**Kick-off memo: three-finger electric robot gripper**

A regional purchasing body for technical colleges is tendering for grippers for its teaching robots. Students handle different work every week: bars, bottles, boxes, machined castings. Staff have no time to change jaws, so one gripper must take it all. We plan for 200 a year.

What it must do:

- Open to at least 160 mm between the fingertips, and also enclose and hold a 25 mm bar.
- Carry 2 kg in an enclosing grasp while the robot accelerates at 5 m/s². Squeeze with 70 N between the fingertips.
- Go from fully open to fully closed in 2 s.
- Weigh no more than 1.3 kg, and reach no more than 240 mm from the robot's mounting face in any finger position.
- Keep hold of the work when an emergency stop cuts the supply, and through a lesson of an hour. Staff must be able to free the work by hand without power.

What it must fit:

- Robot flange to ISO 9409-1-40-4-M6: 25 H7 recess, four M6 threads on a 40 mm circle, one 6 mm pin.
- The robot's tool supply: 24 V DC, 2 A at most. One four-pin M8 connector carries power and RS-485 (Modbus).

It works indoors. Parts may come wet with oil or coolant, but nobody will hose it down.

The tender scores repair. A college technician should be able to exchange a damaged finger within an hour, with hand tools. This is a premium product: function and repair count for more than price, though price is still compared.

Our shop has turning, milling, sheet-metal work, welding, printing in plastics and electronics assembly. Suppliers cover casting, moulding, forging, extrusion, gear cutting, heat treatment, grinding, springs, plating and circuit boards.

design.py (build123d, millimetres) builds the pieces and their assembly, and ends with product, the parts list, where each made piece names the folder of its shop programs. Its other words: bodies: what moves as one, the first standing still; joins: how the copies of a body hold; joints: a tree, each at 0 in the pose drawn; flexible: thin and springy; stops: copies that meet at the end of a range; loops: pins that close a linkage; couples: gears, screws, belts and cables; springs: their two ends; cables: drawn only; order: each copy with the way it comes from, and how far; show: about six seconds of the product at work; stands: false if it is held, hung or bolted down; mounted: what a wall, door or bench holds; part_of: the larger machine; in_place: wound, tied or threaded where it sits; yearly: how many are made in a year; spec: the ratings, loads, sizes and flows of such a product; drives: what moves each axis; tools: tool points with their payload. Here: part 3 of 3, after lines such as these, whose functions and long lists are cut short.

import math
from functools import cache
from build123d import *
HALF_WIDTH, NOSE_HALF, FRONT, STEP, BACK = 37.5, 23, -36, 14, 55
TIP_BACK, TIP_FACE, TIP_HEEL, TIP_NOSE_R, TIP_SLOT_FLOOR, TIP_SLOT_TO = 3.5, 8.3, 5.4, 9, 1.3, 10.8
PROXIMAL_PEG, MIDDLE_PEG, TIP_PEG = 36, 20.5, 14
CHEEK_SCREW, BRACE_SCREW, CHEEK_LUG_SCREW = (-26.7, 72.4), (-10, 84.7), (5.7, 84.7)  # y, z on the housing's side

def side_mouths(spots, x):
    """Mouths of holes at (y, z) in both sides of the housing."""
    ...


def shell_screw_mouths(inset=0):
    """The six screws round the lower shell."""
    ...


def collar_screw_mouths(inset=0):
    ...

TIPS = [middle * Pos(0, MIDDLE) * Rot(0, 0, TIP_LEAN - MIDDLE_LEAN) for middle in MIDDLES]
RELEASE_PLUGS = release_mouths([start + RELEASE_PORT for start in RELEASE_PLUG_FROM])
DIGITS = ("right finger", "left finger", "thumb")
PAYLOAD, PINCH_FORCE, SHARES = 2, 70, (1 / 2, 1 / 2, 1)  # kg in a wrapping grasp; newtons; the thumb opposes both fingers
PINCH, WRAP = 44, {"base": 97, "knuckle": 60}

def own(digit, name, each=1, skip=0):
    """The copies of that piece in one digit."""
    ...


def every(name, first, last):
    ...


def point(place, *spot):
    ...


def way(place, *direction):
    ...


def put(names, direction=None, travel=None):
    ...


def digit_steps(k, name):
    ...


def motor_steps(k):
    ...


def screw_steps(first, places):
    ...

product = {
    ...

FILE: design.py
    # Screws take threadlocker; teeth, pins and bushes are greased. Each lock nut is run up until its worm has no end play.
    # All leads are plugged in the open, before the shell goes on. On a robot the flange is bolted on first, and the hand is then plugged into it.
    "order": [
        *[step for k, name in enumerate(DIGITS) for step in digit_steps(k, name)],
        {"group": "cover", "steps": [put(["Top cover-1"]), put(["Palm-1"], (0, 0, 1), 15), put(every("Palm screw", 1, 2), (0, 0, -1), 20)]},
        {"group": "shell", "steps": [put(["Lower shell-1"]), *[put([f"Release plug-{k}"], place.z_dir, 12) for k, place in enumerate(RELEASE_PLUGS, 1)]]},
        {"group": "board", "steps": [put(["Controller-1"]), put([*every("Motor socket", 1, 3), "Supply socket-1"], (0, 0, -1), 10)]},
        put(["Frame-1"]), put(every("Dowel", 1, 8), (0, 0, 1), 40), put(["M8 shell-1", "M8 insert-1", "M8 contacts-1"], (0, -1, 0), 15), put(["M8 nut-1"], (0, 1, 0), 12),
        *[step for k in range(3) for step in motor_steps(k)],
        *[put([f"@{name}"], (0, 0, 1), 50) for name in DIGITS], put(every("Screw M3", 1, 6), (0, 0, -1), 60),
        *[put(own(k, "Thrust race") + own(k, "Thrust washer"), (0, 0, -1), 50) for k in range(3)], put(every("Lock nut", 1, 3), (0, 0, -1), 45),
        put(["Right cheek-1", "Left cheek-1"], (0, 0, 1), 35), *screw_steps(7, side_mouths([CHEEK_SCREW, BRACE_SCREW, CHEEK_LUG_SCREW], HALF_WIDTH)),
        put(["@cover"], (0, 0, 1), 30), put(every("Cover screw", 1, 3), (0, 0, -1), 45),
        put(["@board"], (0, -1, 0), 50), put(every("Board screw", 1, 4), (0, 0, -1), 35), put([*every("Motor plug", 1, 3), "Supply plug-1"], (0, 0, -1), 12),
        {"put": ["Cable tie-1"], "in_place": "tied"},
        put(["@shell"], (0, 0, -1), 55), *screw_steps(1, shell_screw_mouths()),
        put(["Flange-1"], (0, 0, -1), 20), *[put([f"Collar screw-{k}"], place.z_dir, 12) for k, place in enumerate(collar_screw_mouths(), 1)],
    ],
    "show": [{"move": {f"{name} base": PINCH for name in DIGITS}, "seconds": 1.3},
             {"move": {f"{name} base": 0 for name in DIGITS}, "seconds": 1},
             {"move": {f"{name} base": 33 for name in DIGITS}, "seconds": 0.8},
             {"move": {f"{name} {joint}": angle for name in DIGITS for joint, angle in WRAP.items()}, "seconds": 1.3},
             {"move": {f"{name} {joint}": angle for name in DIGITS for joint, angle in (("base", 33), ("knuckle", 0))}, "seconds": 1.2},
             {"move": {f"{name} base": 0 for name in DIGITS}, "seconds": 0.8}],
    "stands": False, "mounted": ["Flange-1"], "part_of": "robot arm",
    "spec": {"grams": 1160,
             "loads": [{"on": f"Tip-{k + 1}", "newtons": PINCH_FORCE * share, "way": way(TIPS[k], -1, 0, 0), "at": point(TIPS[k], TIP_FACE, TIP_PEG)} for k, share in enumerate(SHARES)],
             "volts": 24, "watts": 46, "mates": [["Flange-1", "PCD 40"]]},
}
